Subject: 600 W servo motor with holding brake

Dear design office,

We build compact robot axes and need an AC servo motor with a holding brake, 12,000 a year. We aim to pay about €150 each, without encoder.

The motor must give 1.91 N m continuously at 3,000 rpm, 5.7 N m at peak, and run up to 4,500 rpm. Our drive supplies three phases of up to 200 V, 5 A steady and 15 A peak. The brake gets 24 V, at most 0.5 A, and the supply may sag by 10%. Without current the brake must hold the rated torque, with the shaft rocking no more than 1°. The drive does the stopping.

The mounting is fixed: flange 80 mm square, pilot 70 h7 x 3 mm, and four M6 screws on a 90 mm circle, put in from the motor's side with 10 mm heads and no washers. The shaft is 19 h6, 35 mm long, with a 6 x 6 x 22 key and an M6 centre thread. It carries 350 N across, 21 mm in front of the mounting face, and 100 N along it either way. Bearings should last 15,000 hours at 3,000 rpm under that load.

We fit our own encoder and rear cover. They need a 70 mm seat with two M2.5 threads 43 mm apart, a 6 mm shaft stub ending 19 mm behind the seat, and four M3 threads on 73 x 29 mm.

Behind the mounting face there is 170 mm to the stub's tip, in a space 95 mm square about the axis. Without leads the motor may weigh 3.6 kg. It is bolted to an aluminium plate of 305 x 305 x 12 mm in air of up to 40 °C, and some axes have gearbox oil at the output shaft. Power and brake leads leave on the same side and end in rings for M4 studs.

Kind regards,
Purchasing, robot axes

The designer's answer:

**What reaches the shaft**

1. **Loads.** 1.91 N m at 314 rad/s is 600 W. The side load acts 21 mm ahead of the mounting face. With bearing middles 11 and 114.5 mm behind it, the front bearing carries 350 × 135.5 / 103.5 = 458 N and the rear one 108 N.

2. **One shaft for motor and brake.** The brake takes 25.5 mm of the 150 mm from mounting face to stub tip. A separate brake with its own two bearings (12 and 10 mm) and a coupling of about 15 mm would need 187 mm. The limit is 170 mm.

**No housing round the iron**

3. **The stack is its own wall.** The M6 heads leave a radius of 40 mm free at the corners, so the stator is 79 mm across and bare. A 3 mm tube would cut it to 74 mm. With the same slots, half a tooth's flux would then pass 2.1 mm of back iron at 1.7 × 2.75 / 2.1 = 2.2 T, which is saturated. Scaled down instead, the motor needs (79 / 74)² = 1.14 times the length, in magnets and copper too, plus the tube. That works against the price aim.

4. **Two bells and four outside bolts.** M4 bolts on 72 × 44 mm pass 0.7 mm outside the stack and leave the back iron whole. To carry 5.7 N m by friction at radius 38 mm they must clamp with 5.7 / (0.038 × 0.15) = 1,000 N, or 250 N each. Lips 3 mm long centre the bells on the stack. They stand only above and below, since the corners stay open for the mounting screws and the sides take the tie bolts.

**Twelve coils, sixteen magnets**

5. **Winding.** Each of twelve teeth has its own coil of 32 turns; four in series make a phase. A distributed winding would need longer end turns. At 3,000 rpm the eight poles give 200 Hz. A tooth of 5.5 × 51 mm at 1.7 T gives 4.44 × 200 × 128 × 0.000477 = 54 V a phase, or about 90 V between lines after the magnets' offset. At 4,500 rpm that is 135 V. The constant is about 0.49 N m/A, so rated torque takes 3.9 A and peak 11.6 A.

6. **Rotor.** Twelve slots and eight poles cog every 15°, so the two rows of neodymium magnets are turned 7.5° against each other. At 4,500 rpm a magnet pulls outward with 0.0083 × 0.020 × 471² = 37 N. That puts about 7 MPa into the 0.25 mm glass band. The free air gap is 0.5 mm.

7. **Heat.** I estimate 95 W of loss at rated load and a winding at 140 to 148 °C, depending on the plate's finish. Wire, resin and insulation are therefore of class F (155 °C) or better.

**The brake sits beside the locating bearing**

8. **Place.** The front bell holds both the brake and the bearing that locates the shaft. The 0.8 mm between brake hub and armature then depends only on machined lengths of shaft, bell and brake. In the rear bell the stack's 0.25 mm would add to it, and the brake would compete with the phase splices for room.

9. **Holding.** Four springs of 13.1 N/mm, compressed by 3.88 mm, give 203 N. Two faces at radius 25.5 mm hold 203 × 2 × 0.0255 × 0.35 = 3.6 N m. With friction down to 0.21 and the gap worn to 0.20 mm, 199 N still hold 2.1 N m.

10. **Gap and play.** Spacers of 6.92 mm, less a 3.8 mm armature and a 3 mm disc, leave a 0.12 mm gap. The disc floats on a square hub with 0.05 mm play a side, which is 0.52° of rocking. The armature's notches on the spacers add 0.18°.

11. **Release.** The coil has 61 ohms: 24 / 61 = 0.39 A. With a hot coil and 10% under voltage I estimate 350 N of pull over the widest new gap and 230 N at the limit of wear.

**Bearings that ignore the stack's length**

12. **Front: 6004.** With an outward pull it takes 458 N across and 204 N along (100 N load, 104 N preload), equal to about 620 N. With a rating of 9.4 kN it lasts (9,400 / 620)³ = 3,500 million turns, or 19,000 hours. A slim 61804, rated at 4 kN, would last about 2,000.

13. **Rear: 6201, sliding in its bore.** A wave washer of 139 N/mm presses it forward. A threaded retainer with 1 mm pitch is turned in until it touches, then three quarters of a turn more: 0.75 × 139 = 104 N. The thread takes up the length errors of stack, bells and shaft.

14. **Oil.** A 20 × 28 × 4 lip seal faces outward. It goes in from inside, as the hole in the pilot face is only 22 mm.

**Making, at 12,000 a year**

- Bells: die-cast A380. Milling the front bell from an 80 × 80 × 59 mm block would turn 1.0 kg into about 0.3 kg. Iron bells would add about 0.75 kg and break the mass limit. Draft on the outer walls is 0.55° front and 0.9° rear. Each bell's register and bearing bore are turned in one chucking.
- Stator: 102 sheets from a progressive die, welded in four seams; 100 are M400-50A and the two end sheets DC01. Liners and wedges are extruded PPSU; end insulators are moulded PPS-GF40.
- Shaft, core and hub: turned C45 with ground seats. Balance rings: turned brass.
- Brake: body turned and milled from S235; armature and back plate stamped from S235 and ground; spacers cold-headed and ground; springs coiled; phenolic disc moulded, faced and broached; bobbin moulded in PBT-GF30.
- Retainer: turned free-cutting steel. Grommets: moulded, NBR in front and FKM at the hot rear. Label: die-cut PET.
- Bought: bearings, seal, magnets, glass tape, wire, wave washer, keys, dowel, screws, nut, washers, circlip, terminals and cable ties.
- Leads: four of 0.75 mm² for power and earth pass the rear grommet, two of 0.3 mm² for the brake pass the front one.

**Assembly and service**

1. Weld the stack and grind its ends bare. Fit liners and end insulators, wind, push in the wedges, splice the leads and varnish. Thread the rear grommet on the four power leads.
2. Build the brake on its body.
3. Press one balance ring and the core on the shaft, glue on the magnets and press on the second ring; band, magnetise and balance.
4. Press on the hub, slide the brake over it, then fit the front bearing and circlip, the rear bearing, washer and nut.
5. Fit seal and dowel in the front bell, warm it to 60 °C, lower in the rotor and screw down the brake through the plates' notches.
6. Fit the front grommet, then guide the stator over the rotor.
7. Screw the earth lead into the rear bell, which lies alongside on a 150 mm service loop. Slide the bell on and tighten the tie bolts crosswise.
8. Lay in the wave washer, set and lock the retainer, then fit the output key and the label.

The rear bell comes off again over its bearing.

**Check against the brief**

- Rated and peak torque within 5 A and 15 A: 3.9 A and 11.6 A calculated, about 4.2 A warm at rated load; to be tested.
- 4,500 rpm: 135 V calculated without load, of 200 V; the winding's drop under load is to be worked out, the speed to be tested.
- Holds rated torque: 2.1 N m calculated at 0.21 friction and full wear; to be tested.
- Rocking: 0.52 + 0.18 = 0.70° of 1° at nominal sizes. Another 0.03 mm of play a side on the hub would use up the rest, so the tolerances of hub, disc and notches must be set within that.
- Brake current: met, 24 / 61 = 0.39 A of 0.5 A. Release at 10% under voltage: to be tested.
- Bearing life: 19,000 hours of fatigue life calculated at the front, the more heavily loaded bearing; the grease in the hot rear bearing is to be tested.
- 350 N across the shaft: met. 350 × 26 mm bends the 19 mm circlip groove with 14 MPa, about 40 with the notch; C45 endures some 200.
- 100 N along the shaft: carried both ways, but not without play. The preload exceeds an inward push by only 4 N. With the output end up, the rotor's weight of about 10 N uses that up, and the shaft can shift 0.05 mm plus the bearing's own play. A stronger wave washer must be chosen, and the front bearing's life recalculated against 15,000 hours.
- Continuous duty at 40 °C: to be tested. On a bare plate the estimate leaves only 7 K.
- Oil at the shaft: to be tested.
- Length: met, 150 mm of 170. Width: not met with the leads. The motor alone reaches 42.3 mm from the axis at the grommets, of 47.5, but the leads come out sideways and need room beyond that. Before release both exits must be redrawn so that the leads turn along the motor inside the 47.5 mm, in a bend that the 2.3 mm power leads can take. From the grommet's face outward only a 4 mm radius would fit, less than two lead diameters, so the bend must start further in; its radius, and the grommets and notches for it, have to be worked out. The model does not yet have these exits.
- Mass: about 3.2 kg estimated; to be weighed.
- Flange (80 mm, pilot 70 h7 × 3, holes on 90), encoder (seat 70, M2.5 43 apart, stub 6, ending 19 mm behind), cover (M3 on 73 × 29), lead side and M4 rings: met as drawn. Shaft: not met in full. It is 19 h6 for 32.5 of 35 mm; the last 2.5 mm before the mounting face, inside the pilot, widen to 19.9 mm for the seal. You still have to be asked whether that may stay (if not, the seal and all behind it must move back 2.5 mm, for which the length has room), and whether the encoder takes the stack's 0.25 mm in the stub's 19. Room for the M6 heads: met by calculation. Channels level with the stack would leave 0.1 mm beside a head, and a usual ±0.3 mm across the bell already takes 0.15 mm a side. The front bell's channels are therefore cast 0.6 mm deeper, with a room 11.4 mm wide round each head. Its 0.7 mm a side covers those 0.15 mm, 0.1 mm of paint and the screw's 0.3 mm of play in its hole, and leaves 0.15 mm for a casting that sits off centre in the chuck. The wall behind is still about 2.2 mm thick at its thinnest. To be tested with screws.
- Price: not costed; before release it must be, against €150 at 12,000 a year. The bare stack, cast bells and stamped brake plates serve it.

Two trade-offs remain. The friction disc is no service part, since the front bearing must come off to reach it. The rear is open until your cover is on.

design.py (build123d, millimetres) builds the pieces and their assembly, and ends with product, the parts list, where each made piece names the folder of its shop programs. Its other words: bodies: what moves as one, the first standing still; joins: how the copies of a body hold; joints: a tree, each at 0 in the pose drawn; after: joints that move first; flexible: thin and springy; stops: copies that meet at the end of a range; springs: their two ends; cables: drawn only; order: each copy with the way it comes from, and how far; show: about six seconds of the product at work; in_place: wound, tied or threaded where it sits; yearly: how many are made in a year; spec: the ratings, loads, sizes and flows of such a product; drives: what moves each axis; tools: tool points with their payload; tolerances: datums, sizes and fits that matter, by piece. Part 1 of 2:

FILE: design.py
"""AC servo motor, 600 W, 80 mm frame, with a holding brake at the drive end; encoder and rear cover taken off.

Every piece is built about its own Z, the motor's axis, which points from the flange to the rear;
its X points to the side where the leads leave. A size that ends in _Z is counted from the mounting face.
"""

from math import atan, atan2, ceil, cos, degrees, hypot, radians, sin, tan

from build123d import *


# ---- Shop allowances
STOCK = 0.5  # on cast faces that are turned
LEAD_IN = 0.4
PRESS = 0.03  # on the shaft, under the ground bores of core and hub
KEY_PRESS = 0.02  # keyways P9
M2_5, M3, M3_CLEAR, M4, M4_CLEAR = 2.5, 3, 3.4, 4, 4.5
PITCH = {M2_5: 0.45, M3: 0.5, M4: 0.7}
BALL = 0.3  # a bearing's balls, as a share of its outside less its bore

# ---- Flange: 80 mm servo frame, pilot 70 h7 x 3, four M6 screws on a 90 circle
FRAME = 80
FLANGE_T, FLANGE_CLIP, FLANGE_EDGE, FLANGE_DRAFT = 8, 6, 0.5, 1.5
PILOT_D, PILOT_H = 70, 3
MOUNT_PCD, MOUNT_HOLE = 90, 6.6
HEAD_ROOM_D = 11.4  # round the 10 mm heads: 0.7 a side for casting tolerance, paint and the screw's play in its hole
FACE_RING_D, FACE_RING_DEPTH = 34, 0.3
SHAFT_HOLE_D = 22
JIG_HOLE_D, JIG_HOLE_PCD, JIG_HOLE_DEPTH = 3.5, 49, 3

# ---- Stator
STACK_Z, STACK_D = 53, 79
SHEET_T, SHEETS, PACK = 0.5, 102, 6  # the stack is gauged in the welding press, and takes sheets more or fewer until it is within 0.25 of its length
STACK_L = SHEETS * SHEET_T
REAR_Z = STACK_Z + STACK_L
MIDDLE_Z = STACK_Z + STACK_L / 2
MARK_D = 78.6  # a smaller sheet between the packs makes the ring marks; at each end one clears the register's corner
BEAD_W, SEAM_D, SEAM_DEPTH = 1, 1.6, 0.6  # a welded seam under each tie bolt: a bead between two grooves
STATOR_BORE, SLOTS, TOOTH_W, TOOTH_ROOT = 45, 12, 5.5, 34  # 1.7 T in the teeth
SLOT_TOP, SLOT_MOUTH, TIP_R, ROOT_CORNER_R, APEX_R = 24.3, 2.2, 0.3, 0.5, 8
HALF_PITCH = 180 / SLOTS
LINER_T, LINER_R, LINER_CUFF = 0.5, 0.25, 2.3
WEDGE_T, WEDGE_W, WEDGE_H, WEDGE_L = 0.5, 6, 9.5, STACK_L + 8
CAP_T, CAP_H, CAP_DRAFT = 2.5, 7, 1  # end insulator
CAP_INNER, CAP_OUTER = (23, SLOT_TOP), (34.95, 36.1)  # radii of its two walls
CLOCK_ANGLE, CLOCK_R, CLOCK_W, CLOCK_H, CLOCK_PLAY = 60, 37.7, 3, 4, 0.2  # its key, which clocks the stator in the bell
COIL_FOOT, COIL_TOP, COIL_BEND, COIL_FLATTEN = 25.35, 33.4, 0.3, 0.9
NEEDLE_LANE = 2  # stays free down the middle of each slot, for a winding needle 1.8 wide

# ---- Outline of both bells at the parting of the die
CROWN_R, CROWN_W = 43.2, 52  # the upper and lower ridge
CHANNEL_R = 39.9  # floor of the corner channels; the front bell's are cast deeper round the mounting screws' heads
LUG_H, LUG_R, BLEND_R = 52.6, 3.8, 2.8  # the side lugs, which hold the tie bolts
LIP_L, LIP_GAP, LIP_INSET, LIP_DRAFT, LIP_R = 3, 20, 0.1, 4, 0.8
REGISTER_D = STACK_D + 0.06
ROOM_R, ROOM_DRAFT, CAST_R = 36.7, 1.7, 1
RIB_T, RIB_DRAFT, BOSS_DRAFT, ROOT_R = 2, 3, 2.5, 0.8
TIE_PITCH, TIE_L, TIE_TAP = (72, 44), 80, 10
TIE_ANGLES = [degrees(atan2(y * TIE_PITCH[1], x * TIE_PITCH[0])) for x in (1, -1) for y in (1, -1)]

# ---- Front bell
FRONT_DRAFT = 0.55
FRONT_FLOOR_Z, FRONT_HUB_D = 2, 49
SEAL, SEAL_PRESS, SEAL_Z = (20, 28, 4), 0.2, -1  # rubber-cased shaft seal
FRONT_BEARING, FRONT_BEARING_Z = (20, 42, 12), 5  # 6004; it locates the rotor, in the same bell as the brake
FRONT_SEAT_D, FRONT_SEAT_BAND = FRONT_BEARING[1], (-0.011, 0.014)  # J7: the bell is warmed to take the bearing
SHOULDER_D, CLIP_ROOM_Z = 36, SEAL_Z + SEAL[2] + 0.2  # bell and brake bear on the outer ring alone
ABUTMENT_D, ABUTMENT_EDGE = 23.6, 0.2  # the shaft's shoulder is flat out to the 23.2 that a 6004 needs; the brake's hub slides over it
PAD_W, FRONT_RIB_H = 6.2, 12
FLUTE_R, FLUTE_REACH, FLUTE_DRAFT = 6.8, 38.5, 1.2
LABEL, LABEL_R, LABEL_Z = (31, 24, 0.2), 0.8, 27.5

# ---- Rear bell, counted from the end of the stack
REAR_L, REAR_DRAFT = 25, 0.9
SEAT_D, SEAT_H, SEAT_DRAFT = 70, 2, 5
TAB_R, TAB_W = 37, 4.2
RECESS_D, RECESS_DEPTH = 37, 5
REAR_TOP = REAR_L + SEAT_H
REAR_FLOOR, REAR_HUB_D, REAR_HUB_END, REAR_RIB_H = 22, 40.5, 4.5, 3
REAR_BEARING, REAR_BEARING_AT = (12, 32, 10), 5.5  # 6201
REAR_SEAT_D, REAR_SEAT_BAND = REAR_BEARING[1] + 0.01, (-0.01, 0.015)  # 32 H7, right through: the outer ring slides, and the bell comes off over it
WAVE_D, WAVE_T, WAVE_FREE, WAVE_H = (25.5, 31.5), 0.5, 2.5, 1.75  # three waves, 139 N a mm: 104 N of preload at 1040 MPa
HEAD_NOTCH_R, HEAD_NOTCH_DEPTH = 4, 5
SPOT_D, SPOT_STOCK = 8.5, 0.3  # bare seats for the tie bolts' lock washers, which bond the bells to each other
COVER_PITCH, COVER_TAP, COVER_SINK_D = (73, 29), 6, 3.6
ENCODER_PCD, ENCODER_TAP, ENCODER_BOSS_H = 43, 6.5, 6
EARTH_R, EARTH_ANGLE = 27, 67.5
BOSS_D, EARTH_BOSS_H = 6.6, 3
RETAINER_D, RETAINER_PITCH, RETAINER_BORE, RETAINER_EDGE = 35, 1, 21.5, 0.6
RETAINER_AT = REAR_BEARING_AT + REAR_BEARING[2] + WAVE_H
RETAINER_L = REAR_TOP - RECESS_DEPTH - RETAINER_AT
RETAINER_NOSE = (WAVE_D[0] - 0.5, 1)  # diameter and length; it centres the wave washer
PIN_HOLE_D, PIN_HOLE_PCD, PIN_HOLE_DEPTH, PIN_HOLE_ANGLE = 2.6, 28.4, 2.2, 42

# ---- Grommets and leads
GROOVE_X = (37.4, 39.7)  # the bell's wall lies between these
GROMMET_RIM, GROMMET_BACK, GROMMET_H, NOTCH_DRAFT = 1.8, 1.2, 2.6, 2
SQUEEZE = 0.5  # of the neck in its notch, all round: 11% of the rubber beside the leads
BRAKE_LEAD_HOLE, POWER_LEAD_HOLE = 1.3, 2  # 13% under their leads
FRONT_GROMMET, FRONT_GROMMET_LAP = (15, 16, 7.4), 2  # width, length, corner radius
REAR_GROMMET, DIMPLE = (17, 19.5, 4), (10, 5.5, 1.2, 5.5)  # dimple: width, length, depth, place
BRAKE_LEAD_D, BRAKE_LEAD_PITCH, BRAKE_LEAD_AT = 1.5, 2.4, 8
POWER_LEAD_D, POWER_LEAD_PITCH, POWER_LEAD_AT = 2.3, 3.2, 13.6
POWER_SLEEVE_D, BRAKE_SLEEVE_D = 9, 4.5

# ---- Brake
BRAKE_Z, BRAKE_D, BODY_L, BODY_BORE, BODY_BACK = 19, 70, 15.8, ABUTMENT_D + 1, 1.2
END_PLAY = 0.05  # of the front bearing between the bell's shoulder and the brake's spigot; the preload holds it on the shoulder
SPIGOT_D, SPIGOT_L = FRONT_BEARING[1] - 0.02, BRAKE_Z - FRONT_BEARING_Z - FRONT_BEARING[2] - END_PLAY
DOWEL, DOWEL_ANGLE, DOWEL_DEPTH, DOWEL_PRESS, DOWEL_HOLE = (3, 8), 150, 5, 0.02, (3.2, 3.5)
GROOVE_D, GROOVE_DEPTH = (36, 54), 12.2
BOBBIN_D, BOBBIN_L, BOBBIN_T, BOBBIN_R, BOBBIN_DRAFT, BRAKE_COIL_D = (36.3, 53.6), 11.8, 1, 0.4, 0.8, 53.2
AIR_GAP = 0.12  # spacers and armature are ground and the disc is turned to size: 0.10 to 0.14 when new, and 0.20 at the limit of wear
ARMATURE_T, ARMATURE_BORE = 3.8, 25
DISC_D, DISC_T, DISC_STOCK, DISC_DRAFT = 55.5, 3, 0.25, 1
FRICTION_BORE, DISC_RELIEF, DISC_BOSS_D, DISC_BOSS_L = 46.5, 0.3, 42.5, 5.5  # only the rim rubs
DISC_PLAY, DISC_CORNER_PLAY = 0.05, 0.3  # on the hub's flats; with the armature's notches, the braked shaft rocks 0.7 degrees
PLATE_T, PLATE_BORE = 2.8, 44
BRAKE_PCD, SPACER_ANGLE, FIXING_ANGLE, FIXING_TAP, PLATE_TAP = 62, 30, 90, 10.5, 7.5
SPACER_D, SPACER_BORE, SPACER_EDGE, SPACER_L = 5.5, 3.2, 0.2, AIR_GAP + ARMATURE_T + DISC_T
GUIDE_W, NOTCH_W, SINK_D = SPACER_D + 0.1, 6.2, 6.8
SPRING_D, SPRING_WIRE, SPRING_COILS, SPRING_FREE, SPRING_ANGLES = 5.6, 1, 8, 17, (60, 120, 240, 300)
POCKET_D, POCKET_DEPTH = 6, 13
SPRING_L = POCKET_DEPTH + AIR_GAP
LEAD_SLOT_W, LEAD_SLOT_DEPTH, LEAD_NOTCH_R = 5, 7, 31
POLE_Z = BRAKE_Z + BODY_L
ARMATURE_Z = POLE_Z + AIR_GAP
DISC_Z = ARMATURE_Z + ARMATURE_T
PLATE_Z = DISC_Z + DISC_T
HUB_GAP = 0.8  # to the armature; only turned lengths of shaft, bell and brake add up to it, within 0.25
HUB_AF, HUB_D, HUB_L, HUB_Z = 31, 38, 8.5, DISC_Z + HUB_GAP
HUB_KEY, HUB_KEY_DEPTH, HUB_KEYWAY_W, HUB_KEYWAY_R = (4, 4, 8), 2.5, 4.02, 13.8

# ---- Rotor
CORE_D, CORE_BORE = 37, 24
POLES, ROW_OFFSET = 8, 7.5
MAGNET_T, MAGNET_CROWN_R, MAGNET_ARC, MAGNET_L = 3.25, 13.5, 42, STACK_L / 2
BAND_T = 0.25
RING_D, RING_T, RING_BORE = 42, 3, CORE_BORE - 0.02  # shrunk on, tighter than the core: at 110 C the brass has outgrown the shaft by 0.02

# ---- Shaft: output end 19 h6 x 35, key DIN 6885 A 6 x 6, centre hole DIN 332 M6
OUTPUT_D, OUTPUT_L, TIP_CHAMFER = 19, 35, 1
KEY, KEY_DEPTH, KEY_Z, KEY_ANGLE = (6, 6, 22), 3.5, -21, -75
END_THREAD, END_TAP, END_DRILL, END_CONE_D = 6, 12, 16, 6.6
NUT_THREAD, NUT_PITCH, THREAD_END_Z = 8, 0.75, 128
TRACK_D, TRACK_Z, TRACK_LEAD = SEAL[0] - 0.1, -2.5, 1.2  # the seal's track, h11: the bearing passes over it without touching
CLIP_D, CLIP_T, CLIP_W, CLIP_LUG, CLIP_GROOVE_W = 19, 1.2, 2.6, 4, 1.3  # circlip DIN 471 for a shaft of 20
NUT_AF, NUT_T, NUT_WASHER = 12, 4, (8.4, 17, 2)
RELIEF_D, RELIEF_W = 6.9, 1.5
COLLAR_D, COLLAR_END_Z = 6.6, 134
STUB_D, STUB_END_Z, STUB_CHAMFER, STUB_CENTRE_D = 6, 150, 0.5, 2
STUB_RELIEF_D, STUB_RELIEF_W = 5.7, 0.5
REAR_BEARING_Z = REAR_Z + REAR_BEARING_AT
NUT_Z = REAR_BEARING_Z + REAR_BEARING[2] + NUT_WASHER[2]
JOURNAL_END_Z = REAR_BEARING_Z + REAR_BEARING[2] - 0.3
SHAFT_STEPS = [  # diameter, and where it ends
    (OUTPUT_D - 0.01, TRACK_Z),
    (TRACK_D, FRONT_BEARING_Z - CLIP_GROOVE_W),
    (FRONT_BEARING[0] + 0.01, FRONT_BEARING_Z + FRONT_BEARING[2]),  # k5
    (ABUTMENT_D, HUB_Z),
    (CORE_BORE + PRESS, HUB_Z + HUB_L),
    (CORE_BORE + 4, STACK_Z - RING_T),
    (CORE_BORE + PRESS, REAR_Z + RING_T),
    (REAR_BEARING[0] + 5, REAR_BEARING_Z),
    (REAR_BEARING[0] + 0.01, JOURNAL_END_Z),  # k5
    (NUT_THREAD, THREAD_END_Z),
    (COLLAR_D, COLLAR_END_Z),
    (STUB_D - 0.01, STUB_END_Z),
]
GROUND = (0, 1, 2, 4, 6, 8, 11)  # the steps that are seats

# ---- Terminals and cable tie
SPLICE_W, SPLICE_H, SPLICE_L, SPLICE_R = 4, 3, 9, 27.5
LUG_T, LUG_REACH, BARREL_D = 0.8, 12, 3.6
TIE_WASHER, ENCODER_WASHER = (4.1, 7, 1.2), (2.7, 5, 0.5)  # DIN 7980, ISO 7092
KNURLS, KNURL_DEPTH = 24, 0.15  # on the heads of the tie bolts
EARTH_WASHER = (3.2, 6, 0.4)  # DIN 6798, pressed flat
LEAD_TIE_W, LEAD_TIE_T, LEAD_TIE_HEAD = 1.8, 0.9, 3
STRAP_W, STRAP_T, STRAP_LOOP, STRAP_TAIL = 5, 1.2, (22, 29), 37

BOTTOM = (Align.CENTER, Align.CENTER, Align.MIN)
TOP = (Align.CENTER, Align.CENTER, Align.MAX)


# ================================================================ Sketches and features
def slope(angle):
    return tan(radians(angle))


def polar(r, angle):
    return r * cos(radians(angle)), r * sin(radians(angle))


def half_section(points):
    """A section to revolve about Z, from corners (r, z) or (r, z, fillet)."""
    with BuildSketch(Plane.XZ) as section:
        Polygon(*[p[:2] for p in points], align=None)
        for r, z, radius in (p for p in points if len(p) == 3):
            fillet(vertices().sort_by_distance((r, z))[0], radius)
    return section.sketch


def ring_section(bore, outside, length, edge=0.0):
    """The section of a ring on z = 0, with all four edges broken."""
    with BuildSketch(Plane.XZ) as section:
        with Locations((bore / 2, 0)):
            Rectangle((outside - bore) / 2, length, align=Align.MIN)
        if edge:
            chamfer(vertices(), edge)
    return section.sketch


def blind_hole(d, depth, core=None, drilled=None):
    """What a drill leaves below z = 0; with core and drilled, a tapped hole and the drilling under it."""
    core, drilled = core or d, drilled or depth
    step = [(d / 2, -depth), (core / 2, -depth)] if core < d else []
    with BuildPart() as hole:
        revolve(half_section([(0, 0), (d / 2, 0), *step, (core / 2, -drilled), (0, -drilled - 0.3 * core)]), Axis.Z)
    return hole.part


def tapped_hole(d, depth):
    return blind_hole(d, depth, d - PITCH[d], depth + 3 * PITCH[d])


def bell_outline(z):
    """A round with a ridge above and below and a lug on each side; a channel stays open at each corner."""
    with BuildSketch(Plane.XY.offset(z)) as outline:
        Circle(CROWN_R)
        Rectangle(CROWN_W, FRAME, mode=Mode.INTERSECT)
        Circle(CHANNEL_R)
        RectangleRounded(FRAME, LUG_H, LUG_R)
        fillet([v for v in vertices() if CROWN_W / 2 - 0.1 < abs(v.X) < FRAME / 2 - LUG_R - 0.1], BLEND_R)
    return outline.sketch


def lips(z, way, inset):
    """The four lips that centre a bell on the stack, with their stock; they stand along way * Z, and their ends are rounded."""
    with BuildPart() as four:
        with BuildSketch(Plane.XY.offset(z)):
            Circle(CROWN_R - inset)
            Rectangle(CROWN_W - 2 * inset, FRAME - 2 * inset, mode=Mode.INTERSECT)
            fillet([v for v in vertices() if abs(v.X) > CROWN_W / 2 - inset - 0.1], BLEND_R)
            Circle(REGISTER_D / 2 - STOCK, mode=Mode.SUBTRACT)
            Rectangle(LIP_GAP, 2 * FRAME, mode=Mode.SUBTRACT)
        extrude(amount=way * LIP_L, taper=LIP_DRAFT)
        ends = edges().group_by(Axis.Z)[-1 if way > 0 else 0]
        fillet([edge for edge in ends if hypot(edge.center().X, edge.center().Y) > REGISTER_D / 2 and abs(edge.center().X) > LIP_GAP / 2 + 1], LIP_R)
    return four.part


def clocking_slot(z, way):
    """Cast into a bell's shoulder at z, along way * Z, for the end insulator's key"""
    with BuildPart() as slot:
        with BuildSketch(Plane.XY.offset(z - way * STOCK)):
            with PolarLocations(ROOM_R - 1, 1, CLOCK_ANGLE):
                RectangleRounded(2 * (CLOCK_R + 2 * CLOCK_PLAY - ROOM_R + 1), CLOCK_W + 2 * CLOCK_PLAY, 0.6)
        extrude(amount=way * (CLOCK_H + 1 + STOCK), taper=BOSS_DRAFT)
    return slot.part


def tongue(x, width, length, radius, way, lap=0.0):
    """The U-shaped outline of a grommet at x: from lap before the rim (z = 0) to its round end, along way * Z."""
    with BuildSketch(Plane.YZ.offset(x)) as shape:
        flare = length * slope(NOTCH_DRAFT) / 2
        Polygon(*[(side * (width / 2 + grow), way * along) for side, grow, along in ((-1, flare, -lap), (1, flare, -lap), (1, -flare, length), (-1, -flare, length))][::way], align=None)
        fillet([v for v in vertices() if way * v.Y > length / 2], radius - flare)
    return shape.sketch


def grommet_notch(grommet, way):
    """The notch in a bell's rim (z = 0), and the drafted flat behind it for the grommet's inner flange."""
    width, length, radius = grommet
    with BuildPart() as notch:
        extrude(tongue(GROOVE_X[0] - 4, width + 0.4, length + 0.2, radius, way, 1), 5, dir=(1, 0, 0))
        split(bisect_by=Plane((GROOVE_X[0] + 0.1, 0, 0), z_dir=(1, 0, way * slope(1))), keep=Keep.BOTTOM)
        extrude(tongue(GROOVE_X[0] - 4, width - 2 * GROMMET_RIM, length - GROMMET_RIM, radius - GROMMET_RIM, way, 1), 8, dir=(1, 0, 0))
    return notch.part


def register_outline(z, way, overrun=0.0):
    """Corners r, z of what is turned out between the lips, which stand along way * Z from the shoulder at z."""
    r, end = REGISTER_D / 2, z + way * LIP_L
    return [(r + LEAD_IN + overrun, end + way * overrun), (r, end - way * LEAD_IN), (r, z), (ROOM_R - 1, z)]


def register_cut(z, way):
    return half_section([*register_outline(z, way), (ROOM_R - 1, z + way * LIP_L)])


# ================================================================ Bells
def flute(depth):
    with BuildPart() as room:
        revolve(half_section([(0, 0), (FLUTE_R - depth * slope(FLUTE_DRAFT), 0, CAST_R), (FLUTE_R, depth), (0, depth)]), Axis.Z)
    return room.part


def front_casting():
    """The front bell as it leaves the die, which parts at the back of the flange."""
    hub_top, rim = BRAKE_Z + STOCK, STACK_Z + STOCK
    hub_foot = FRONT_HUB_D / 2 + (hub_top - FRONT_FLOOR_Z) * slope(BOSS_DRAFT)
    seat, seal, hole = FRONT_SEAT_D / 2 - STOCK, SEAL[1] / 2 - STOCK, SHAFT_HOLE_D / 2 - STOCK
    with BuildPart() as casting:
        with BuildSketch(Plane.XY.offset(FLANGE_T)):
            Rectangle(FRAME, FRAME)
            chamfer(vertices(), FLANGE_CLIP)
        extrude(amount=-FLANGE_T - STOCK, taper=FLANGE_DRAFT)
        chamfer(edges().group_by(Axis.Z)[0], STOCK + FLANGE_EDGE)
        revolve(half_section([(0, 0), (PILOT_D / 2 + STOCK + 0.2, 0), (PILOT_D / 2 + STOCK, -PILOT_H), (0, -PILOT_H)]), Axis.Z)
        extrude(bell_outline(FLANGE_T), STACK_Z - FLANGE_T, taper=FRONT_DRAFT)
        add(lips(STACK_Z, 1, (STACK_Z - FLANGE_T) * slope(FRONT_DRAFT) + LIP_INSET))
        with Locations((0, 0, STACK_Z)):
            Cone(STACK_D / 2 - 0.2, STACK_D / 2 - 0.3, STOCK, align=BOTTOM)
        # The room for brake and end turns, round the bearing hub
        revolve(half_section([
            (0, -PILOT_H), (hole - 0.2, -PILOT_H), (hole, SEAL_Z + STOCK), (seal - 0.3, SEAL_Z + STOCK, CAST_R), (seal, CLIP_ROOM_Z + STOCK),
            (SHOULDER_D / 2 - STOCK - 0.1, CLIP_ROOM_Z + STOCK, CAST_R), (SHOULDER_D / 2 - STOCK, FRONT_BEARING_Z + STOCK),
            (seat - 0.6, FRONT_BEARING_Z + STOCK, CAST_R), (seat, hub_top), (FRONT_HUB_D / 2, hub_top), (hub_foot, FRONT_FLOOR_Z, CAST_R),
            (ROOM_R - (rim - FRONT_FLOOR_Z) * slope(ROOM_DRAFT), FRONT_FLOOR_Z, CAST_R), (ROOM_R, rim), (0, rim)]), Axis.Z, mode=Mode.SUBTRACT)
        # Four ribs tie the hub to the wall; one is wide and tall enough to be the brake's first pad
        with BuildSketch(Plane.XY.offset(FRONT_FLOOR_Z + FRONT_RIB_H)):
            with PolarLocations((FRONT_HUB_D / 2 + ROOM_R) / 2, 3, FIXING_ANGLE + 90, 180, endpoint=True):
                Rectangle(ROOM_R - FRONT_HUB_D / 2, RIB_T)
        extrude(amount=-FRONT_RIB_H, taper=-RIB_DRAFT)
        fillet(edges(Select.NEW), ROOT_R)
        with BuildSketch(Plane.XY.offset(hub_top)):
            with PolarLocations((FRONT_HUB_D / 2 + ROOM_R) / 2, 1, FIXING_ANGLE):
                Rectangle(ROOM_R - FRONT_HUB_D / 2 + 2, PAD_W)
        extrude(amount=FRONT_FLOOR_Z - hub_top, taper=-ROOM_DRAFT)
        fillet([edge for edge in edges(Select.NEW) if edge.center().Z < hub_top - 0.1 or edge.center().Y > BRAKE_D / 2], ROOT_R)
        # A flute behind each lug keeps the wall even
        with Locations(*[(*polar(FLUTE_REACH - FLUTE_R, angle), FRONT_FLOOR_Z) for angle in TIE_ANGLES]):
            add(flute(rim - FRONT_FLOOR_Z), mode=Mode.SUBTRACT)
        # Two more pads carry the brake, and a third its dowel
        with BuildSketch(Plane.XY.offset(hub_top)):
            with Locations(*[Rot(0, 0, angle) * Pos(BRAKE_PCD / 2, 0) for angle in (*FIXING_ANGLES[1:], DOWEL_ANGLE)]):
                Circle(PAD_W / 2)
                Rectangle((BRAKE_PCD - FRONT_HUB_D) / 2 + 1, PAD_W, align=(Align.MAX, Align.CENTER))
        extrude(amount=FRONT_FLOOR_Z - hub_top, taper=-ROOM_DRAFT)
        fillet([edge for edge in edges(Select.NEW) if edge.center().Z < hub_top - 0.1], ROOT_R)
        with Locations((0, 0, STACK_Z)):
            add(grommet_notch(FRONT_GROMMET, -1), mode=Mode.SUBTRACT)
        add(clocking_slot(STACK_Z, -1), mode=Mode.SUBTRACT)
        # Room for the mounting screws' heads, open right up to the rim so that the die can draw
        height = STACK_Z + LIP_L - FLANGE_T
        with Locations((0, 0, FLANGE_T)):
            with PolarLocations(MOUNT_PCD / 2, 4, 45):
                Cone(HEAD_ROOM_D / 2, HEAD_ROOM_D / 2 + height * slope(FRONT_DRAFT), height, align=BOTTOM, mode=Mode.SUBTRACT)
    return casting.part


FRONT_BORES = [  # r, z from the brake's seat to the pilot face
    (BRAKE_D / 2 + 0.4, BRAKE_Z), (FRONT_SEAT_D / 2 + LEAD_IN, BRAKE_Z), (FRONT_SEAT_D / 2, BRAKE_Z - LEAD_IN), (FRONT_SEAT_D / 2, FRONT_BEARING_Z),
    (SHOULDER_D / 2, FRONT_BEARING_Z), (SHOULDER_D / 2, CLIP_ROOM_Z), (SEAL[1] / 2 + LEAD_IN, CLIP_ROOM_Z), (SEAL[1] / 2, CLIP_ROOM_Z - LEAD_IN),
    (SEAL[1] / 2, SEAL_Z), (SHAFT_HOLE_D / 2, SEAL_Z), (SHAFT_HOLE_D / 2, -PILOT_H)]


PILOT_R = PILOT_D / 2 - 0.01  # h7
PILOT_OUTLINE = [(PILOT_R - LEAD_IN, -PILOT_H), (PILOT_R, LEAD_IN - PILOT_H), (PILOT_R, 0)]


def make_front_bell():
    with BuildPart() as bell:
        add(front_casting())
        revolve(register_cut(STACK_Z, 1), Axis.Z, mode=Mode.SUBTRACT)
        revolve(half_section([(0, BRAKE_Z + 1), (FRONT_BORES[0][0], BRAKE_Z + 1), *FRONT_BORES, (0, -PILOT_H)]), Axis.Z, mode=Mode.SUBTRACT)
        # Mounting face, pilot, and the ring round the shaft
        revolve(half_section([*PILOT_OUTLINE, (FRAME, 0), (FRAME, -PILOT_H)]), Axis.Z, mode=Mode.SUBTRACT)
        with Locations((0, 0, -PILOT_H)):
            Cylinder(FACE_RING_D / 2, FACE_RING_DEPTH, align=BOTTOM, mode=Mode.SUBTRACT)
        with Locations(Plane.XY.reverse()):
            with PolarLocations(MOUNT_PCD / 2, 4, 45):
                CounterSinkHole(MOUNT_HOLE / 2, MOUNT_HOLE / 2 + LEAD_IN, FLANGE_T, 90)
        with Locations(Plane.XY.offset(-PILOT_H).reverse()):
            with PolarLocations(JIG_HOLE_PCD / 2, 2, 90):
                add(blind_hole(JIG_HOLE_D, JIG_HOLE_DEPTH), mode=Mode.SUBTRACT)
        with Locations((0, 0, STACK_Z)):
            with GridLocations(*TIE_PITCH, 2, 2):
                add(tapped_hole(M4, TIE_TAP), mode=Mode.SUBTRACT)
        with Locations((0, 0, BRAKE_Z)):
            with PolarLocations(BRAKE_PCD / 2, 3, FIXING_ANGLE):
                add(tapped_hole(M3, FIXING_TAP), mode=Mode.SUBTRACT)
            with Locations(polar(BRAKE_PCD / 2, DOWEL_ANGLE)):
                add(blind_hole(DOWEL[0] - DOWEL_PRESS, DOWEL_DEPTH), mode=Mode.SUBTRACT)
    return bell.part


def rear_casting():
    """The rear bell as it leaves the die, which parts at the face toward the stack."""
    top = REAR_TOP + STOCK
    hub_foot = REAR_HUB_D / 2 + (REAR_FLOOR - REAR_HUB_END) * slope(BOSS_DRAFT)
    seat, recess = REAR_SEAT_D / 2 - STOCK, RECESS_D / 2 - STOCK
    with BuildPart() as casting:
        extrude(bell_outline(0), REAR_L, taper=REAR_DRAFT)
        add(lips(0, -1, LIP_INSET))
        Cone(STACK_D / 2 - 0.3, STACK_D / 2 - 0.2, STOCK, align=TOP)
        # The encoder's seat, with a tab toward each bolt
        with BuildSketch(Plane.XY.offset(REAR_L)):
            for angle in TIE_ANGLES:
                Rectangle(TAB_R, TAB_W, rotation=angle, align=(Align.MIN, Align.CENTER))
            Circle(SEAT_D / 2 + 0.1)
        extrude(amount=top - REAR_L, taper=SEAT_DRAFT)
        # Notches for the bolt heads
        with BuildSketch(Plane.XY.offset(REAR_L - HEAD_NOTCH_DEPTH + SPOT_STOCK)):
            with GridLocations(TIE_PITCH[0] + 2 * HEAD_NOTCH_R, TIE_PITCH[1] + 2 * HEAD_NOTCH_R, 2, 2):
                RectangleRounded(4 * HEAD_NOTCH_R, 4 * HEAD_NOTCH_R, HEAD_NOTCH_R)
        extrude(amount=HEAD_NOTCH_DEPTH, taper=-BOSS_DRAFT, mode=Mode.SUBTRACT)
        # The room for end turns and splices, round the bearing hub
        revolve(half_section([
            (0, -STOCK), (ROOM_R, -STOCK), (ROOM_R - (REAR_FLOOR + STOCK) * slope(ROOM_DRAFT + 0.5), REAR_FLOOR, CAST_R), (hub_foot, REAR_FLOOR, CAST_R),
            (REAR_HUB_D / 2, REAR_HUB_END), (seat - 0.3, REAR_HUB_END), (seat + 0.6, REAR_FLOOR + STOCK),
            (recess - 0.3, REAR_FLOOR + STOCK, CAST_R), (recess, top), (0, top)]), Axis.Z, mode=Mode.SUBTRACT)
        with BuildSketch(Plane.XY.offset(REAR_FLOOR - REAR_RIB_H)):  # ribs
            with Locations(*[Rot(0, 0, angle) * Pos((REAR_HUB_D / 2 + ROOM_R) / 2, 0) for angle in (135, 180, 225, 315)]):
                Rectangle(ROOM_R - REAR_HUB_D / 2, RIB_T)
        extrude(amount=REAR_RIB_H, taper=-RIB_DRAFT)
        fillet(edges(Select.NEW), ROOT_R)
        with Locations((0, 0, REAR_FLOOR)):  # bosses
            with PolarLocations(ENCODER_PCD / 2, 2, 90):
                Cone(BOSS_D / 2, BOSS_D / 2 + 0.4, ENCODER_BOSS_H, align=TOP)
            fillet([edge for edge in edges(Select.NEW) if edge.center().Z > REAR_FLOOR - ENCODER_BOSS_H + 0.1], ROOT_R)
            with Locations(polar(EARTH_R, EARTH_ANGLE)):
                Cone(BOSS_D / 2, BOSS_D / 2 + 0.3, EARTH_BOSS_H, align=TOP)
        add(grommet_notch(REAR_GROMMET, 1), mode=Mode.SUBTRACT)
        add(clocking_slot(0, 1), mode=Mode.SUBTRACT)
    return casting.part


THREAD_FLOOR = REAR_BEARING_AT + REAR_BEARING[2] + 0.5
REAR_BORES = [  # r, z from the seat to the end of the hub; the retainer's thread is drawn at its major diameter
    (RECESS_D / 2, REAR_TOP), (RECESS_D / 2, REAR_TOP - RECESS_DEPTH), (RETAINER_D / 2, REAR_TOP - RECESS_DEPTH), (RETAINER_D / 2, THREAD_FLOOR),
    (REAR_SEAT_D / 2 + LEAD_IN, THREAD_FLOOR), (REAR_SEAT_D / 2, THREAD_FLOOR - LEAD_IN),
    (REAR_SEAT_D / 2, REAR_HUB_END + LEAD_IN), (REAR_SEAT_D / 2 + LEAD_IN, REAR_HUB_END)]


def make_rear_bell():
    with BuildPart() as bell:
        add(rear_casting())
        split(bisect_by=Plane.XY.offset(REAR_TOP), keep=Keep.BOTTOM)
        revolve(register_cut(0, -1), Axis.Z, mode=Mode.SUBTRACT)
        revolve(half_section([(0, REAR_TOP), *REAR_BORES, (0, REAR_HUB_END)]), Axis.Z, mode=Mode.SUBTRACT)
        with Locations((0, 0, REAR_L)):
            with GridLocations(*TIE_PITCH, 2, 2):
                CounterBoreHole(M4_CLEAR / 2, SPOT_D / 2, HEAD_NOTCH_DEPTH, REAR_L)
            with GridLocations(*COVER_PITCH, 2, 2):
                add(tapped_hole(M3, COVER_TAP), mode=Mode.SUBTRACT)
                Cone(0, COVER_SINK_D / 2, COVER_SINK_D / 2, align=TOP, mode=Mode.SUBTRACT)
        with Locations((0, 0, REAR_TOP)):
            with PolarLocations(ENCODER_PCD / 2, 2, 90):
                add(tapped_hole(M2_5, ENCODER_TAP), mode=Mode.SUBTRACT)
            with Locations(polar(EARTH_R, EARTH_ANGLE)):
                Hole(M3 / 2, REAR_TOP - REAR_FLOOR + EARTH_BOSS_H)
    return bell.part


RETAINER_RIM = [  # r, z from the nose to the face; the wave washer bears at z = 0
    (RETAINER_NOSE[0] / 2 - 0.3, -RETAINER_NOSE[1]), (RETAINER_NOSE[0] / 2, 0.3 - RETAINER_NOSE[1]), (RETAINER_NOSE[0] / 2, 0), (RETAINER_D / 2 - RETAINER_EDGE, 0),
    (RETAINER_D / 2, RETAINER_EDGE), (RETAINER_D / 2, RETAINER_L - RETAINER_EDGE), (RETAINER_D / 2 - RETAINER_EDGE, RETAINER_L)]


def make_bearing_retainer():
    """Sets the preload: a pin spanner turns it in until it meets the wave washer, and three quarters of a turn more.
    Its thread has 1.2 to spare either way, and so takes up whatever the stack, the bells and the shaft stray in length."""
    with BuildPart() as retainer:
        revolve(half_section([*RETAINER_RIM, (RETAINER_BORE / 2, RETAINER_L), (RETAINER_BORE / 2, -RETAINER_NOSE[1])]), Axis.Z)
        with Locations((0, 0, RETAINER_L)):
            with PolarLocations(PIN_HOLE_PCD / 2, 2):
                add(blind_hole(PIN_HOLE_D, PIN_HOLE_DEPTH), mode=Mode.SUBTRACT)
    return retainer.part


def grommet_body(grommet, way, lap=SQUEEZE):
    """A domed outer flange, a neck that the stack presses into the notch, and an inner flange."""
    width, length, radius = grommet
    rim = GROMMET_RIM - SQUEEZE
    with BuildPart() as body:
        extrude(tongue(GROOVE_X[1], width, length, radius, way, lap), GROMMET_H, dir=(1, 0, 0))
        fillet(faces().sort_by(Axis.X)[-1].edges(), GROMMET_H - 0.8)
        extrude(tongue(GROOVE_X[0], width - 2 * rim, length - rim, radius - rim, way, SQUEEZE), GROOVE_X[1] - GROOVE_X[0], dir=(1, 0, 0))
        extrude(tongue(GROOVE_X[0], width, length, radius, way, SQUEEZE), GROMMET_BACK, dir=(-1, 0, 0))
    return body.part


def make_front_grommet():
    with BuildPart() as grommet:
        add(grommet_body(FRONT_GROMMET, -1, FRONT_GROMMET_LAP))
        with Locations(Plane.YZ * Pos(0, -BRAKE_LEAD_AT)):
            with GridLocations(BRAKE_LEAD_PITCH, 0, 2, 1):
                Hole(BRAKE_LEAD_HOLE / 2, FRAME)
    return grommet.part


def make_rear_grommet():
    width, length, depth, place = DIMPLE
    with BuildPart() as grommet:
        add(grommet_body(REAR_GROMMET, 1))
        with BuildSketch(Plane.YZ.offset(GROOVE_X[1] + GROMMET_H)):
            with Locations((0, place)):
                RectangleRounded(width, length, 1.8)
        extrude(amount=-depth, taper=20, mode=Mode.SUBTRACT)
        with Locations(Plane.YZ * Pos(0, POWER_LEAD_AT)):
            with GridLocations(POWER_LEAD_PITCH, POWER_LEAD_PITCH, 2, 2):
                Hole(POWER_LEAD_HOLE / 2, FRAME)
    return grommet.part


def make_label():
    with BuildPart() as label:
        with BuildSketch():
            RectangleRounded(*LABEL[:2], LABEL_R)
        extrude(amount=LABEL[2])
    return label.part


# ================================================================ Stator
def slot_side(x):
    """Half the width of the slot on X, between teeth with parallel flanks."""
    return x * slope(HALF_PITCH) - TOOTH_W / 2 / cos(radians(HALF_PITCH))


ROOT_X = TOOTH_ROOT * cos(radians(HALF_PITCH)) + TOOTH_W / 2 * sin(radians(HALF_PITCH))
SLOT_APEX = (TOOTH_ROOT / cos(radians(HALF_PITCH)), 0, APEX_R)


def slot_corners(half):
    """Corners x, y, radius all round a slot, from those on its +Y side; its floor stands square to each tooth."""
    return [*[(x, -y, r) for x, y, r in half], SLOT_APEX, *half[::-1]]


SLOT = slot_corners([(STATOR_BORE / 2 - 1.5, SLOT_MOUTH / 2, TIP_R), (SLOT_TOP, SLOT_MOUTH / 2, TIP_R), (SLOT_TOP, slot_side(SLOT_TOP), TIP_R), (ROOT_X, slot_side(ROOT_X), ROOT_CORNER_R)])
LINER = slot_corners([(x, slot_side(x), LINER_R + LINER_T) for x in (SLOT_TOP, ROOT_X)])
SEAM_GROOVES = [(Rot(0, 0, angle) * Pos((STACK_D + SEAM_D) / 2 - SEAM_DEPTH, side * (BEAD_W + SEAM_D) / 2)).position for angle in TIE_ANGLES for side in (-1, 1)]


def rounded_outline(corners):
    with BuildSketch() as outline:
        Polygon(*[corner[:2] for corner in corners], align=None)
        for x, y, radius in corners:
            fillet(vertices().sort_by_distance((x, y))[0], radius)
    return outline.sketch


def lamination(d):
    """Stamped from strip that comes annealed and insulated on both faces. The rim is painted once the stack is welded."""
    with BuildPart() as sheet:
        with BuildSketch():
            Circle(d / 2)
            Circle(STATOR_BORE / 2, mode=Mode.SUBTRACT)
            with PolarLocations(0, SLOTS):
                add(rounded_outline(SLOT), mode=Mode.SUBTRACT)
            with Locations(*SEAM_GROOVES):
                Circle(SEAM_D / 2, mode=Mode.SUBTRACT)
        extrude(amount=SHEET_T)
    return sheet.part


def make_stator_sheet():
    return lamination(STACK_D)


def make_parting_sheet():
    return lamination(MARK_D)


def make_end_sheet():
    """An end plate of plain steel. Its upper face is ground bare on the welded stack; the bell's turned shoulder bears on it, and earths the stack."""
    return lamination(MARK_D)


def make_slot_liner():
    """Covers the floor and the flanks of a slot, with a lip under each tooth tip and a cuff beyond each end of the stack"""
    with BuildPart() as liner:
        with BuildSketch():
            add(rounded_outline(LINER))
            offset(amount=-LINER_T, mode=Mode.SUBTRACT)
            with Locations((SLOT_TOP, 0)):
                Rectangle(4 * LINER_T, SLOT_MOUTH, mode=Mode.SUBTRACT)
        extrude(amount=STACK_L / 2 + LINER_CUFF, both=True)
    return liner.part


def make_slot_wedge():
    """A T: its foot laps both lips of the liner, so that any way from wire to iron is 2.8 long; its blade parts the two phases in the slot"""
    with BuildPart() as wedge:
        with BuildSketch():
            Rectangle(WEDGE_T, WEDGE_W, align=(Align.MIN, Align.CENTER))
            Rectangle(WEDGE_H, WEDGE_T, align=(Align.MIN, Align.CENTER))
            fillet(vertices(), 0.2)
        extrude(amount=WEDGE_L / 2, both=True)
    return wedge.part


def make_end_insulator():
    """Covers the teeth at one end of the stack; the end turns lie between its two walls"""
    lean = CAP_H * slope(CAP_DRAFT)
    (a, b), (c, d) = CAP_INNER, CAP_OUTER
    with BuildPart() as cap:
        revolve(half_section([
            (a, 0), (d, 0), (d - lean, CAP_H), (c + lean, CAP_H), (c, CAP_T, 0.4), (b, CAP_T, 0.4), (b - lean, CAP_H), (a + lean, CAP_H)]), Axis.Z)
        with BuildSketch():  # the key
            with Locations(((c + d) / 2, 0)):
                Rectangle(CLOCK_R - (c + d) / 2, CLOCK_W, align=(Align.MIN, Align.CENTER))
        extrude(amount=CLOCK_H, taper=BOSS_DRAFT)
        with BuildSketch():
            with PolarLocations(0, SLOTS):
                add(rounded_outline(SLOT))
        extrude(amount=CAP_T + 0.5, mode=Mode.SUBTRACT)
        with BuildSketch():  # the winding needle's way
            with PolarLocations(a + 1, SLOTS):
                Rectangle(4, SLOT_MOUTH + 2 * TIP_R + 0.2)
        extrude(amount=CAP_H, taper=-CAP_DRAFT, mode=Mode.SUBTRACT)
    return cap.part


COIL_HALF_W, COIL_HALF_L = TOOTH_W / 2 + LINER_T, STACK_L / 2 + CAP_T + 0.1


def coil_build(u):
    """How thick the winding lies beside its tooth, u from the axis."""
    return u * slope(HALF_PITCH) - NEEDLE_LANE / 2 / cos(radians(HALF_PITCH)) - COIL_HALF_W


def make_stator_coil():
    """32 turns, 0.81 over the enamel, fill 73% of the 29 mm2 beside the tooth on X; all twelve are wound in one sense. Drawn as one body"""
    with BuildPart() as coil:
        for u in (COIL_FOOT, COIL_TOP):
            with BuildSketch(Plane.YZ.offset(u)):
                RectangleRounded(2 * (COIL_HALF_W + coil_build(u)), 2 * (COIL_HALF_L + COIL_FLATTEN * coil_build(u)), coil_build(u) + COIL_BEND)
        loft(ruled=True)
        with BuildSketch(Plane.YZ):
            RectangleRounded(2 * COIL_HALF_W, 2 * COIL_HALF_L, COIL_BEND)
        extrude(amount=STACK_D, mode=Mode.SUBTRACT)
    return coil.part


# ================================================================ Rotor
def shaft_outline(stock=0.0):
    """Corners (r, z) from the output end to the stub's tip, with a lead-in at each step; stock lies on the ground seats."""
    points, start = [], -OUTPUT_L
    radii = [d / 2 + stock * (k in GROUND) for k, (d, end) in enumerate(SHAFT_STEPS)]
    widest = radii.index(max(radii))
    for k, ((d, end), before, r, after) in enumerate(zip(SHAFT_STEPS, [0, *radii], radii, [*radii[1:], 0])):
        rise = TIP_CHAMFER if k == 0 else ABUTMENT_EDGE if d == ABUTMENT_D else LEAD_IN if r - before > 2 * LEAD_IN else r - before
        fall = STUB_CHAMFER if end in (THREAD_END_Z, STUB_END_Z) else min(LEAD_IN, r - after)
        if d == NUT_THREAD:
            points += [(RELIEF_D / 2, start), (RELIEF_D / 2, start + RELIEF_W), (r, start + RELIEF_W)]
        elif d == TRACK_D:
            points += [(before, start), (r, start + TRACK_LEAD)]
        else:
            points += [(r - rise, start), (r, start + rise)] if k <= widest else [(r, start)]
        points += [(r, end - fall), (r - fall, end)] if k >= widest else [(r, end)]
        start = end
    return [p for p, q in zip(points, [None, *points]) if q is None or hypot(p[0] - q[0], p[1] - q[1]) > 1e-6]


def make_shaft():
    with BuildPart() as shaft:
        revolve(half_section([(0, -OUTPUT_L), *shaft_outline(), (0, STUB_END_Z)]), Axis.Z)
        for d, width, z in ((CLIP_D, CLIP_GROOVE_W, FRONT_BEARING_Z - CLIP_GROOVE_W), (STUB_RELIEF_D, STUB_RELIEF_W, COLLAR_END_Z)):
            revolve(half_section([(d / 2, z), (CORE_BORE, z), (CORE_BORE, z + width), (d / 2, z + width)]), Axis.Z, mode=Mode.SUBTRACT)
        with Locations(Plane.XY.offset(-OUTPUT_L).reverse()):
            add(blind_hole(END_THREAD, END_TAP, END_THREAD - 1, END_DRILL), mode=Mode.SUBTRACT)
            Cone(0, END_CONE_D / 2, END_CONE_D / 2 / slope(30), align=TOP, mode=Mode.SUBTRACT)
        with Locations((0, 0, STUB_END_Z)):
            Cone(0, STUB_CENTRE_D / 2, STUB_CENTRE_D / 2 / slope(30), align=TOP, mode=Mode.SUBTRACT)
        for (width, height, length), floor, z in ((KEY, OUTPUT_D / 2 - KEY_DEPTH, KEY_Z), (HUB_KEY, CORE_BORE / 2 - HUB_KEY_DEPTH, HUB_Z + HUB_L / 2)):
            with BuildSketch(Plane.YZ.offset(floor)):
                with Locations((0, z)):
                    SlotOverall(length, width - KEY_PRESS, rotation=90)
            extrude(amount=height, mode=Mode.SUBTRACT)
    return shaft.part


def make_rotor_core():
    with BuildPart() as core:
        revolve(ring_section(CORE_BORE, CORE_D, STACK_L, LEAD_IN), Axis.Z)
    return core.part


def make_balance_ring():
    with BuildPart() as ring:
        revolve(ring_section(RING_BORE, RING_D, RING_T, LEAD_IN), Axis.Z)
    return ring.part


def make_magnet():
    """Crowned, with edges about three quarters as thick as the middle, for a sine-shaped field"""
    with BuildPart() as magnet:
        with BuildSketch():
            Polygon((0, 0), polar(CORE_D, -MAGNET_ARC / 2), polar(CORE_D, MAGNET_ARC / 2), align=None)
            with Locations((CORE_D / 2 + MAGNET_T - MAGNET_CROWN_R, 0)):
                Circle(MAGNET_CROWN_R, mode=Mode.INTERSECT)
            Circle(CORE_D / 2, mode=Mode.SUBTRACT)
        extrude(amount=MAGNET_L)
    return magnet.part


def make_magnet_band():
    with BuildPart() as band:
        revolve(ring_section(CORE_D + 2 * MAGNET_T, CORE_D + 2 * (MAGNET_T + BAND_T), STACK_L), Axis.Z)
    return band.part


# ================================================================ Brake
def disc_hole(stock=0.0):
    """A square with a corner on X; the corners are cut off clear of the hub's."""
    with BuildSketch() as square:
        Rectangle(HUB_AF + 2 * (DISC_PLAY - stock), HUB_AF + 2 * (DISC_PLAY - stock), rotation=45)
        Rectangle(HUB_D + 2 * (DISC_CORNER_PLAY - stock), HUB_D + 2 * (DISC_CORNER_PLAY - stock), mode=Mode.INTERSECT)
    return square.sketch

def make_brake_hub():
    with BuildPart() as hub:
        revolve(ring_section(CORE_BORE, HUB_D, HUB_L, LEAD_IN), Axis.Z)
        with BuildSketch():
            Rectangle(HUB_AF, HUB_AF, rotation=45)
        extrude(amount=HUB_L, mode=Mode.INTERSECT)
        Box(HUB_KEYWAY_R, HUB_KEYWAY_W, HUB_L, align=(Align.MIN, Align.CENTER, Align.MIN), mode=Mode.SUBTRACT)
    return hub.part


BODY_RIM = [  # r, z from the spigot's end to the rim
    (SPIGOT_D / 2 - LEAD_IN, -SPIGOT_L), (SPIGOT_D / 2, LEAD_IN - SPIGOT_L), (SPIGOT_D / 2, 0), (BRAKE_D / 2 - LEAD_IN, 0), (BRAKE_D / 2, LEAD_IN)]


def make_brake_body():
    """The pot of the magnet; its spigot centres it in the bearing's bore and shuts the bearing in, and a dowel clocks it."""
    with BuildPart() as body:
        revolve(half_section([
            (BODY_BORE / 2, -BODY_BACK), (SHOULDER_D / 2, -BODY_BACK), (SHOULDER_D / 2, -SPIGOT_L), *BODY_RIM, (BRAKE_D / 2, BODY_L), (BODY_BORE / 2, BODY_L)]), Axis.Z)
        with BuildSketch(Plane.XY.offset(BODY_L)):
            Circle(GROOVE_D[1] / 2)
            Circle(GROOVE_D[0] / 2, mode=Mode.SUBTRACT)
        extrude(amount=-GROOVE_DEPTH, mode=Mode.SUBTRACT)
        with Locations((GROOVE_D[1] / 2 - 1, 0, BODY_L)):
            Box(BRAKE_D / 2, LEAD_SLOT_W, LEAD_SLOT_DEPTH, align=(Align.MIN, Align.CENTER, Align.MAX), mode=Mode.SUBTRACT)
        with Locations((0, 0, BODY_L)):
            with Locations(*[polar(BRAKE_PCD / 2, angle) for angle in SPRING_ANGLES]):
                Hole(POCKET_D / 2, POCKET_DEPTH)
            with PolarLocations(BRAKE_PCD / 2, 3, FIXING_ANGLE):
                Hole(M3_CLEAR / 2, BODY_L)
            with PolarLocations(BRAKE_PCD / 2, 3, SPACER_ANGLE):
                add(tapped_hole(M3, PLATE_TAP), mode=Mode.SUBTRACT)
        with Locations(Pos(*polar(BRAKE_PCD / 2, DOWEL_ANGLE)) * Rot(180, 0, 0)):
            add(blind_hole(*DOWEL_HOLE), mode=Mode.SUBTRACT)
    return body.part


BOBBIN_LEAN = (BOBBIN_D[1] - BOBBIN_D[0]) / 2 * slope(BOBBIN_DRAFT)
BOBBIN_BARREL_R = BOBBIN_D[0] / 2 + BOBBIN_T


def make_brake_bobbin():
    a, b, thin = BOBBIN_D[0] / 2, BOBBIN_D[1] / 2, BOBBIN_T - BOBBIN_LEAN
    with BuildPart() as bobbin:
        revolve(half_section([
            (a, 0), (b, 0), (b, thin), (BOBBIN_BARREL_R, BOBBIN_T, BOBBIN_R), (BOBBIN_BARREL_R, BOBBIN_L - BOBBIN_T, BOBBIN_R),
            (b, BOBBIN_L - thin), (b, BOBBIN_L), (a + BOBBIN_L * slope(BOBBIN_DRAFT), BOBBIN_L)]), Axis.Z)
    return bobbin.part


def make_brake_coil():
    """1030 turns of 0.23 mm wire in 27 layers, 61 ohms, drawn as one body."""
    with BuildPart() as coil:
        revolve(ring_section(2 * BOBBIN_BARREL_R, BRAKE_COIL_D, BOBBIN_L - 2 * BOBBIN_T, BOBBIN_R), Axis.Z)
    return coil.part


def brake_plate_outline(bore, notches):
    """A ring with open notches."""
    with BuildSketch() as plate:
        Circle(BRAKE_D / 2)
        Circle(bore / 2, mode=Mode.SUBTRACT)
        for r, width, angle in notches:
            with Locations(Rot(0, 0, angle)):
                SlotCenterPoint((r + 5, 0), (r, 0), width, mode=Mode.SUBTRACT)
    return plate.sketch


FIXING_ANGLES = [FIXING_ANGLE + 120 * k for k in range(3)]
SPACER_ANGLES = [SPACER_ANGLE + 120 * k for k in range(3)]
PLATE_NOTCHES = [(LEAD_NOTCH_R, LEAD_SLOT_W, 0), *[(BRAKE_PCD / 2, NOTCH_W, angle) for angle in FIXING_ANGLES]]  # r, width, angle: for the leads and the screw heads
ARMATURE_NOTCHES = [*PLATE_NOTCHES, *[(BRAKE_PCD / 2 - 0.2, GUIDE_W, angle) for angle in SPACER_ANGLES]]


def make_armature():
    """Three of its notches ride on the spacers, which take the brake's torque."""
    with BuildPart() as armature:
        extrude(brake_plate_outline(ARMATURE_BORE, ARMATURE_NOTCHES), ARMATURE_T)
    return armature.part


def make_back_plate():
    with BuildPart() as plate:
        extrude(brake_plate_outline(PLATE_BORE, PLATE_NOTCHES), PLATE_T)
        with Locations((0, 0, PLATE_T)):
            with PolarLocations(BRAKE_PCD / 2, 3, SPACER_ANGLE):
                CounterSinkHole(M3_CLEAR / 2, SINK_D / 2, PLATE_T, 90)
    return plate.part


def disc_section(stock=0.0):
    """The rim, with stock on both its faces, a thinner web, and the boss that rides on the hub."""
    rim, ring, boss, lean = DISC_D / 2, FRICTION_BORE / 2, DISC_BOSS_D / 2, slope(DISC_DRAFT)
    return half_section([
        (0, DISC_RELIEF), (ring - DISC_RELIEF, DISC_RELIEF), (ring + stock, -stock), (rim + stock * lean, -stock), (rim - (DISC_T + stock) * lean, DISC_T + stock),
        (ring + stock, DISC_T + stock), (ring - DISC_RELIEF, DISC_T - DISC_RELIEF), (boss, DISC_T - DISC_RELIEF, 0.5), (boss - 0.1, DISC_BOSS_L), (0, DISC_BOSS_L)])


def disc_blank():
    """As it leaves the mould, with stock on both faces and in the hole."""
    with BuildPart() as blank:
        revolve(disc_section(DISC_STOCK), Axis.Z)
        extrude(disc_hole(DISC_STOCK), DISC_BOSS_L, taper=-DISC_DRAFT, mode=Mode.SUBTRACT)
    return blank.part


def make_friction_disc():
    with BuildPart() as disc:
        revolve(disc_section(), Axis.Z)
        extrude(disc_hole(), DISC_BOSS_L, mode=Mode.SUBTRACT)
    return disc.part


def make_brake_spacer():
    with BuildPart() as spacer:
        revolve(ring_section(SPACER_BORE, SPACER_D, SPACER_L), Axis.Z)
        chamfer(edges().filter_by(GeomType.CIRCLE).group_by(SortBy.RADIUS)[-1], SPACER_EDGE)
    return spacer.part


def make_brake_spring():
    """The room that the coiled spring takes as fitted."""
    with BuildPart() as spring:
        revolve(ring_section(SPRING_D - 2 * SPRING_WIRE, SPRING_D, SPRING_L), Axis.Z)
    return spring.part


# ================================================================ Bought parts
def make_inner_ring(bearing):
    bore, outside, width = bearing
    with BuildPart() as ring:
        revolve(ring_section(bore, bore + 0.32 * (outside - bore), width, 0.3), Axis.Z)
        with Locations((0, 0, width / 2)):
            Torus((bore + outside) / 4, BALL * (outside - bore) / 2 + 0.05, mode=Mode.SUBTRACT)
    return ring.part


def make_outer_ring(bearing):
    """With the ring of balls, which runs in the inner ring's groove, and the two seals, which lie just under its faces."""
    bore, outside, width = bearing
    a, b, c = (bore + 0.32 * (outside - bore)) / 2 + 0.05, (bore + 0.7 * (outside - bore)) / 2, outside / 2
    with BuildPart() as ring:
        revolve(half_section([(a, 0.3), (b, 0.3), (b, 0), (c, 0, 0.6), (c, width, 0.6), (b, width), (b, width - 0.3), (a, width - 0.3)]), Axis.Z)
        with Locations((0, 0, width / 2)):
            Torus((bore + outside) / 4, BALL * (outside - bore) / 2)
    return ring.part


def make_shaft_seal():
    """Its closed back lies on z = 0; it keeps out the oil on its open side, +Z, toward which the lip points."""
    a, b, width = SEAL[0] / 2, (SEAL[1] + SEAL_PRESS) / 2, SEAL[2]
    with BuildPart() as seal:
        revolve(half_section([(a + 0.4, 0), (b, 0, 0.6), (b, width), (b - 1.1, width), (b - 1.1, 1.1), (a + 1.3, 1.1), (a + 1.6, 3.4), (a + 0.5, 3.4), (a - 0.15, 2.6), (a + 0.4, 1.5)]), Axis.Z)
    return seal.part


def make_circlip():
    with BuildPart() as clip:
        with BuildSketch():
            with Locations((-CLIP_W / 4, 0)):
                Circle(CLIP_D / 2 + 0.75 * CLIP_W)
            with Locations(*[polar(CLIP_D / 2 + CLIP_LUG / 2 - 0.1, angle) for angle in (-16, 16)]):
                Circle(CLIP_LUG / 2 + 0.1)
                Circle(1, mode=Mode.SUBTRACT)
            Circle(CLIP_D / 2, mode=Mode.SUBTRACT)
            Rectangle(CLIP_D, 2.6, align=(Align.MIN, Align.CENTER), mode=Mode.SUBTRACT)
        extrude(amount=CLIP_T)
    return clip.part


def make_dowel():
    with BuildPart() as dowel:
        Cylinder(DOWEL[0] / 2, DOWEL[1], align=BOTTOM)
        chamfer(edges().filter_by(GeomType.CIRCLE), 0.3)
    return dowel.part


def make_wave_washer():
    """Drawn 0.1 into the retainer and into the outer ring, which it presses apart"""
    swing = (WAVE_H + 0.2 - WAVE_T) / 2
    with BuildPart() as washer:
        with BuildLine() as rims:
            for d in WAVE_D:
                Spline(*[(*polar(d / 2, angle), swing * (1 + cos(radians(3 * angle))) - 0.1) for angle in range(0, 360, 15)], periodic=True)
        add(Solid.extrude(Face.make_surface_from_curves(*rims.edges()), (0, 0, WAVE_T)))
    return washer.part


def make_key(key):
    width, height, length = key
    with BuildPart() as bar:
        with BuildSketch(Plane.YZ):
            SlotOverall(length, width, rotation=90)
        extrude(amount=height)
        chamfer(faces().sort_by(Axis.X)[-1].edges(), 0.3)
    return bar.part


def make_cap_screw(d, length, knurls=0):
    head, socket = {M2_5: (4.5, 2), M3: (5.5, 2.5), M4: (7, 3)}[d]
    with BuildPart() as screw:
        revolve(half_section([(0, -length), (0.38 * d, -length), (d / 2, 0.12 * d - length), (d / 2, 0), (head / 2, 0), (head / 2, 0.9 * d), (0.45 * head, d), (0, d)]), Axis.Z)
        with BuildSketch(Plane.XY.offset(d)):
            RegularPolygon(socket / 2, 6, major_radius=False)
        extrude(amount=-0.55 * d, mode=Mode.SUBTRACT)
        if knurls:
            with BuildSketch(Plane.XY.offset(d)):
                with PolarLocations(head / 2 + KNURL_DEPTH, knurls):
                    RegularPolygon(2 * KNURL_DEPTH, 4)
            extrude(amount=-0.85 * d, mode=Mode.SUBTRACT)
    return screw.part


def make_plate_screw():
    with BuildPart() as screw:
        revolve(half_section([(0, -16), (1.2, -16), (M3 / 2, -15.7), (M3 / 2, -1.86), (3.36, 0), (0, 0)]), Axis.Z)
        with BuildSketch():
            RegularPolygon(1, 6, major_radius=False)
        extrude(amount=-1.3, mode=Mode.SUBTRACT)
    return screw.part


def make_washer(bore, outside, thickness):
    with BuildPart() as washer:
        revolve(ring_section(bore, outside, thickness), Axis.Z)
    return washer.part


def make_shaft_nut():
    with BuildPart() as nut:
        with BuildSketch():
            RegularPolygon(NUT_AF / 2, 6, major_radius=False)
        extrude(amount=NUT_T)
        revolve(half_section([(NUT_THREAD / 2, 0), (NUT_AF / 2, 0), (0.6 * NUT_AF, 0.7), (0.6 * NUT_AF, NUT_T - 0.7), (NUT_AF / 2, NUT_T), (NUT_THREAD / 2, NUT_T)]), Axis.Z, mode=Mode.INTERSECT)
    return nut.part
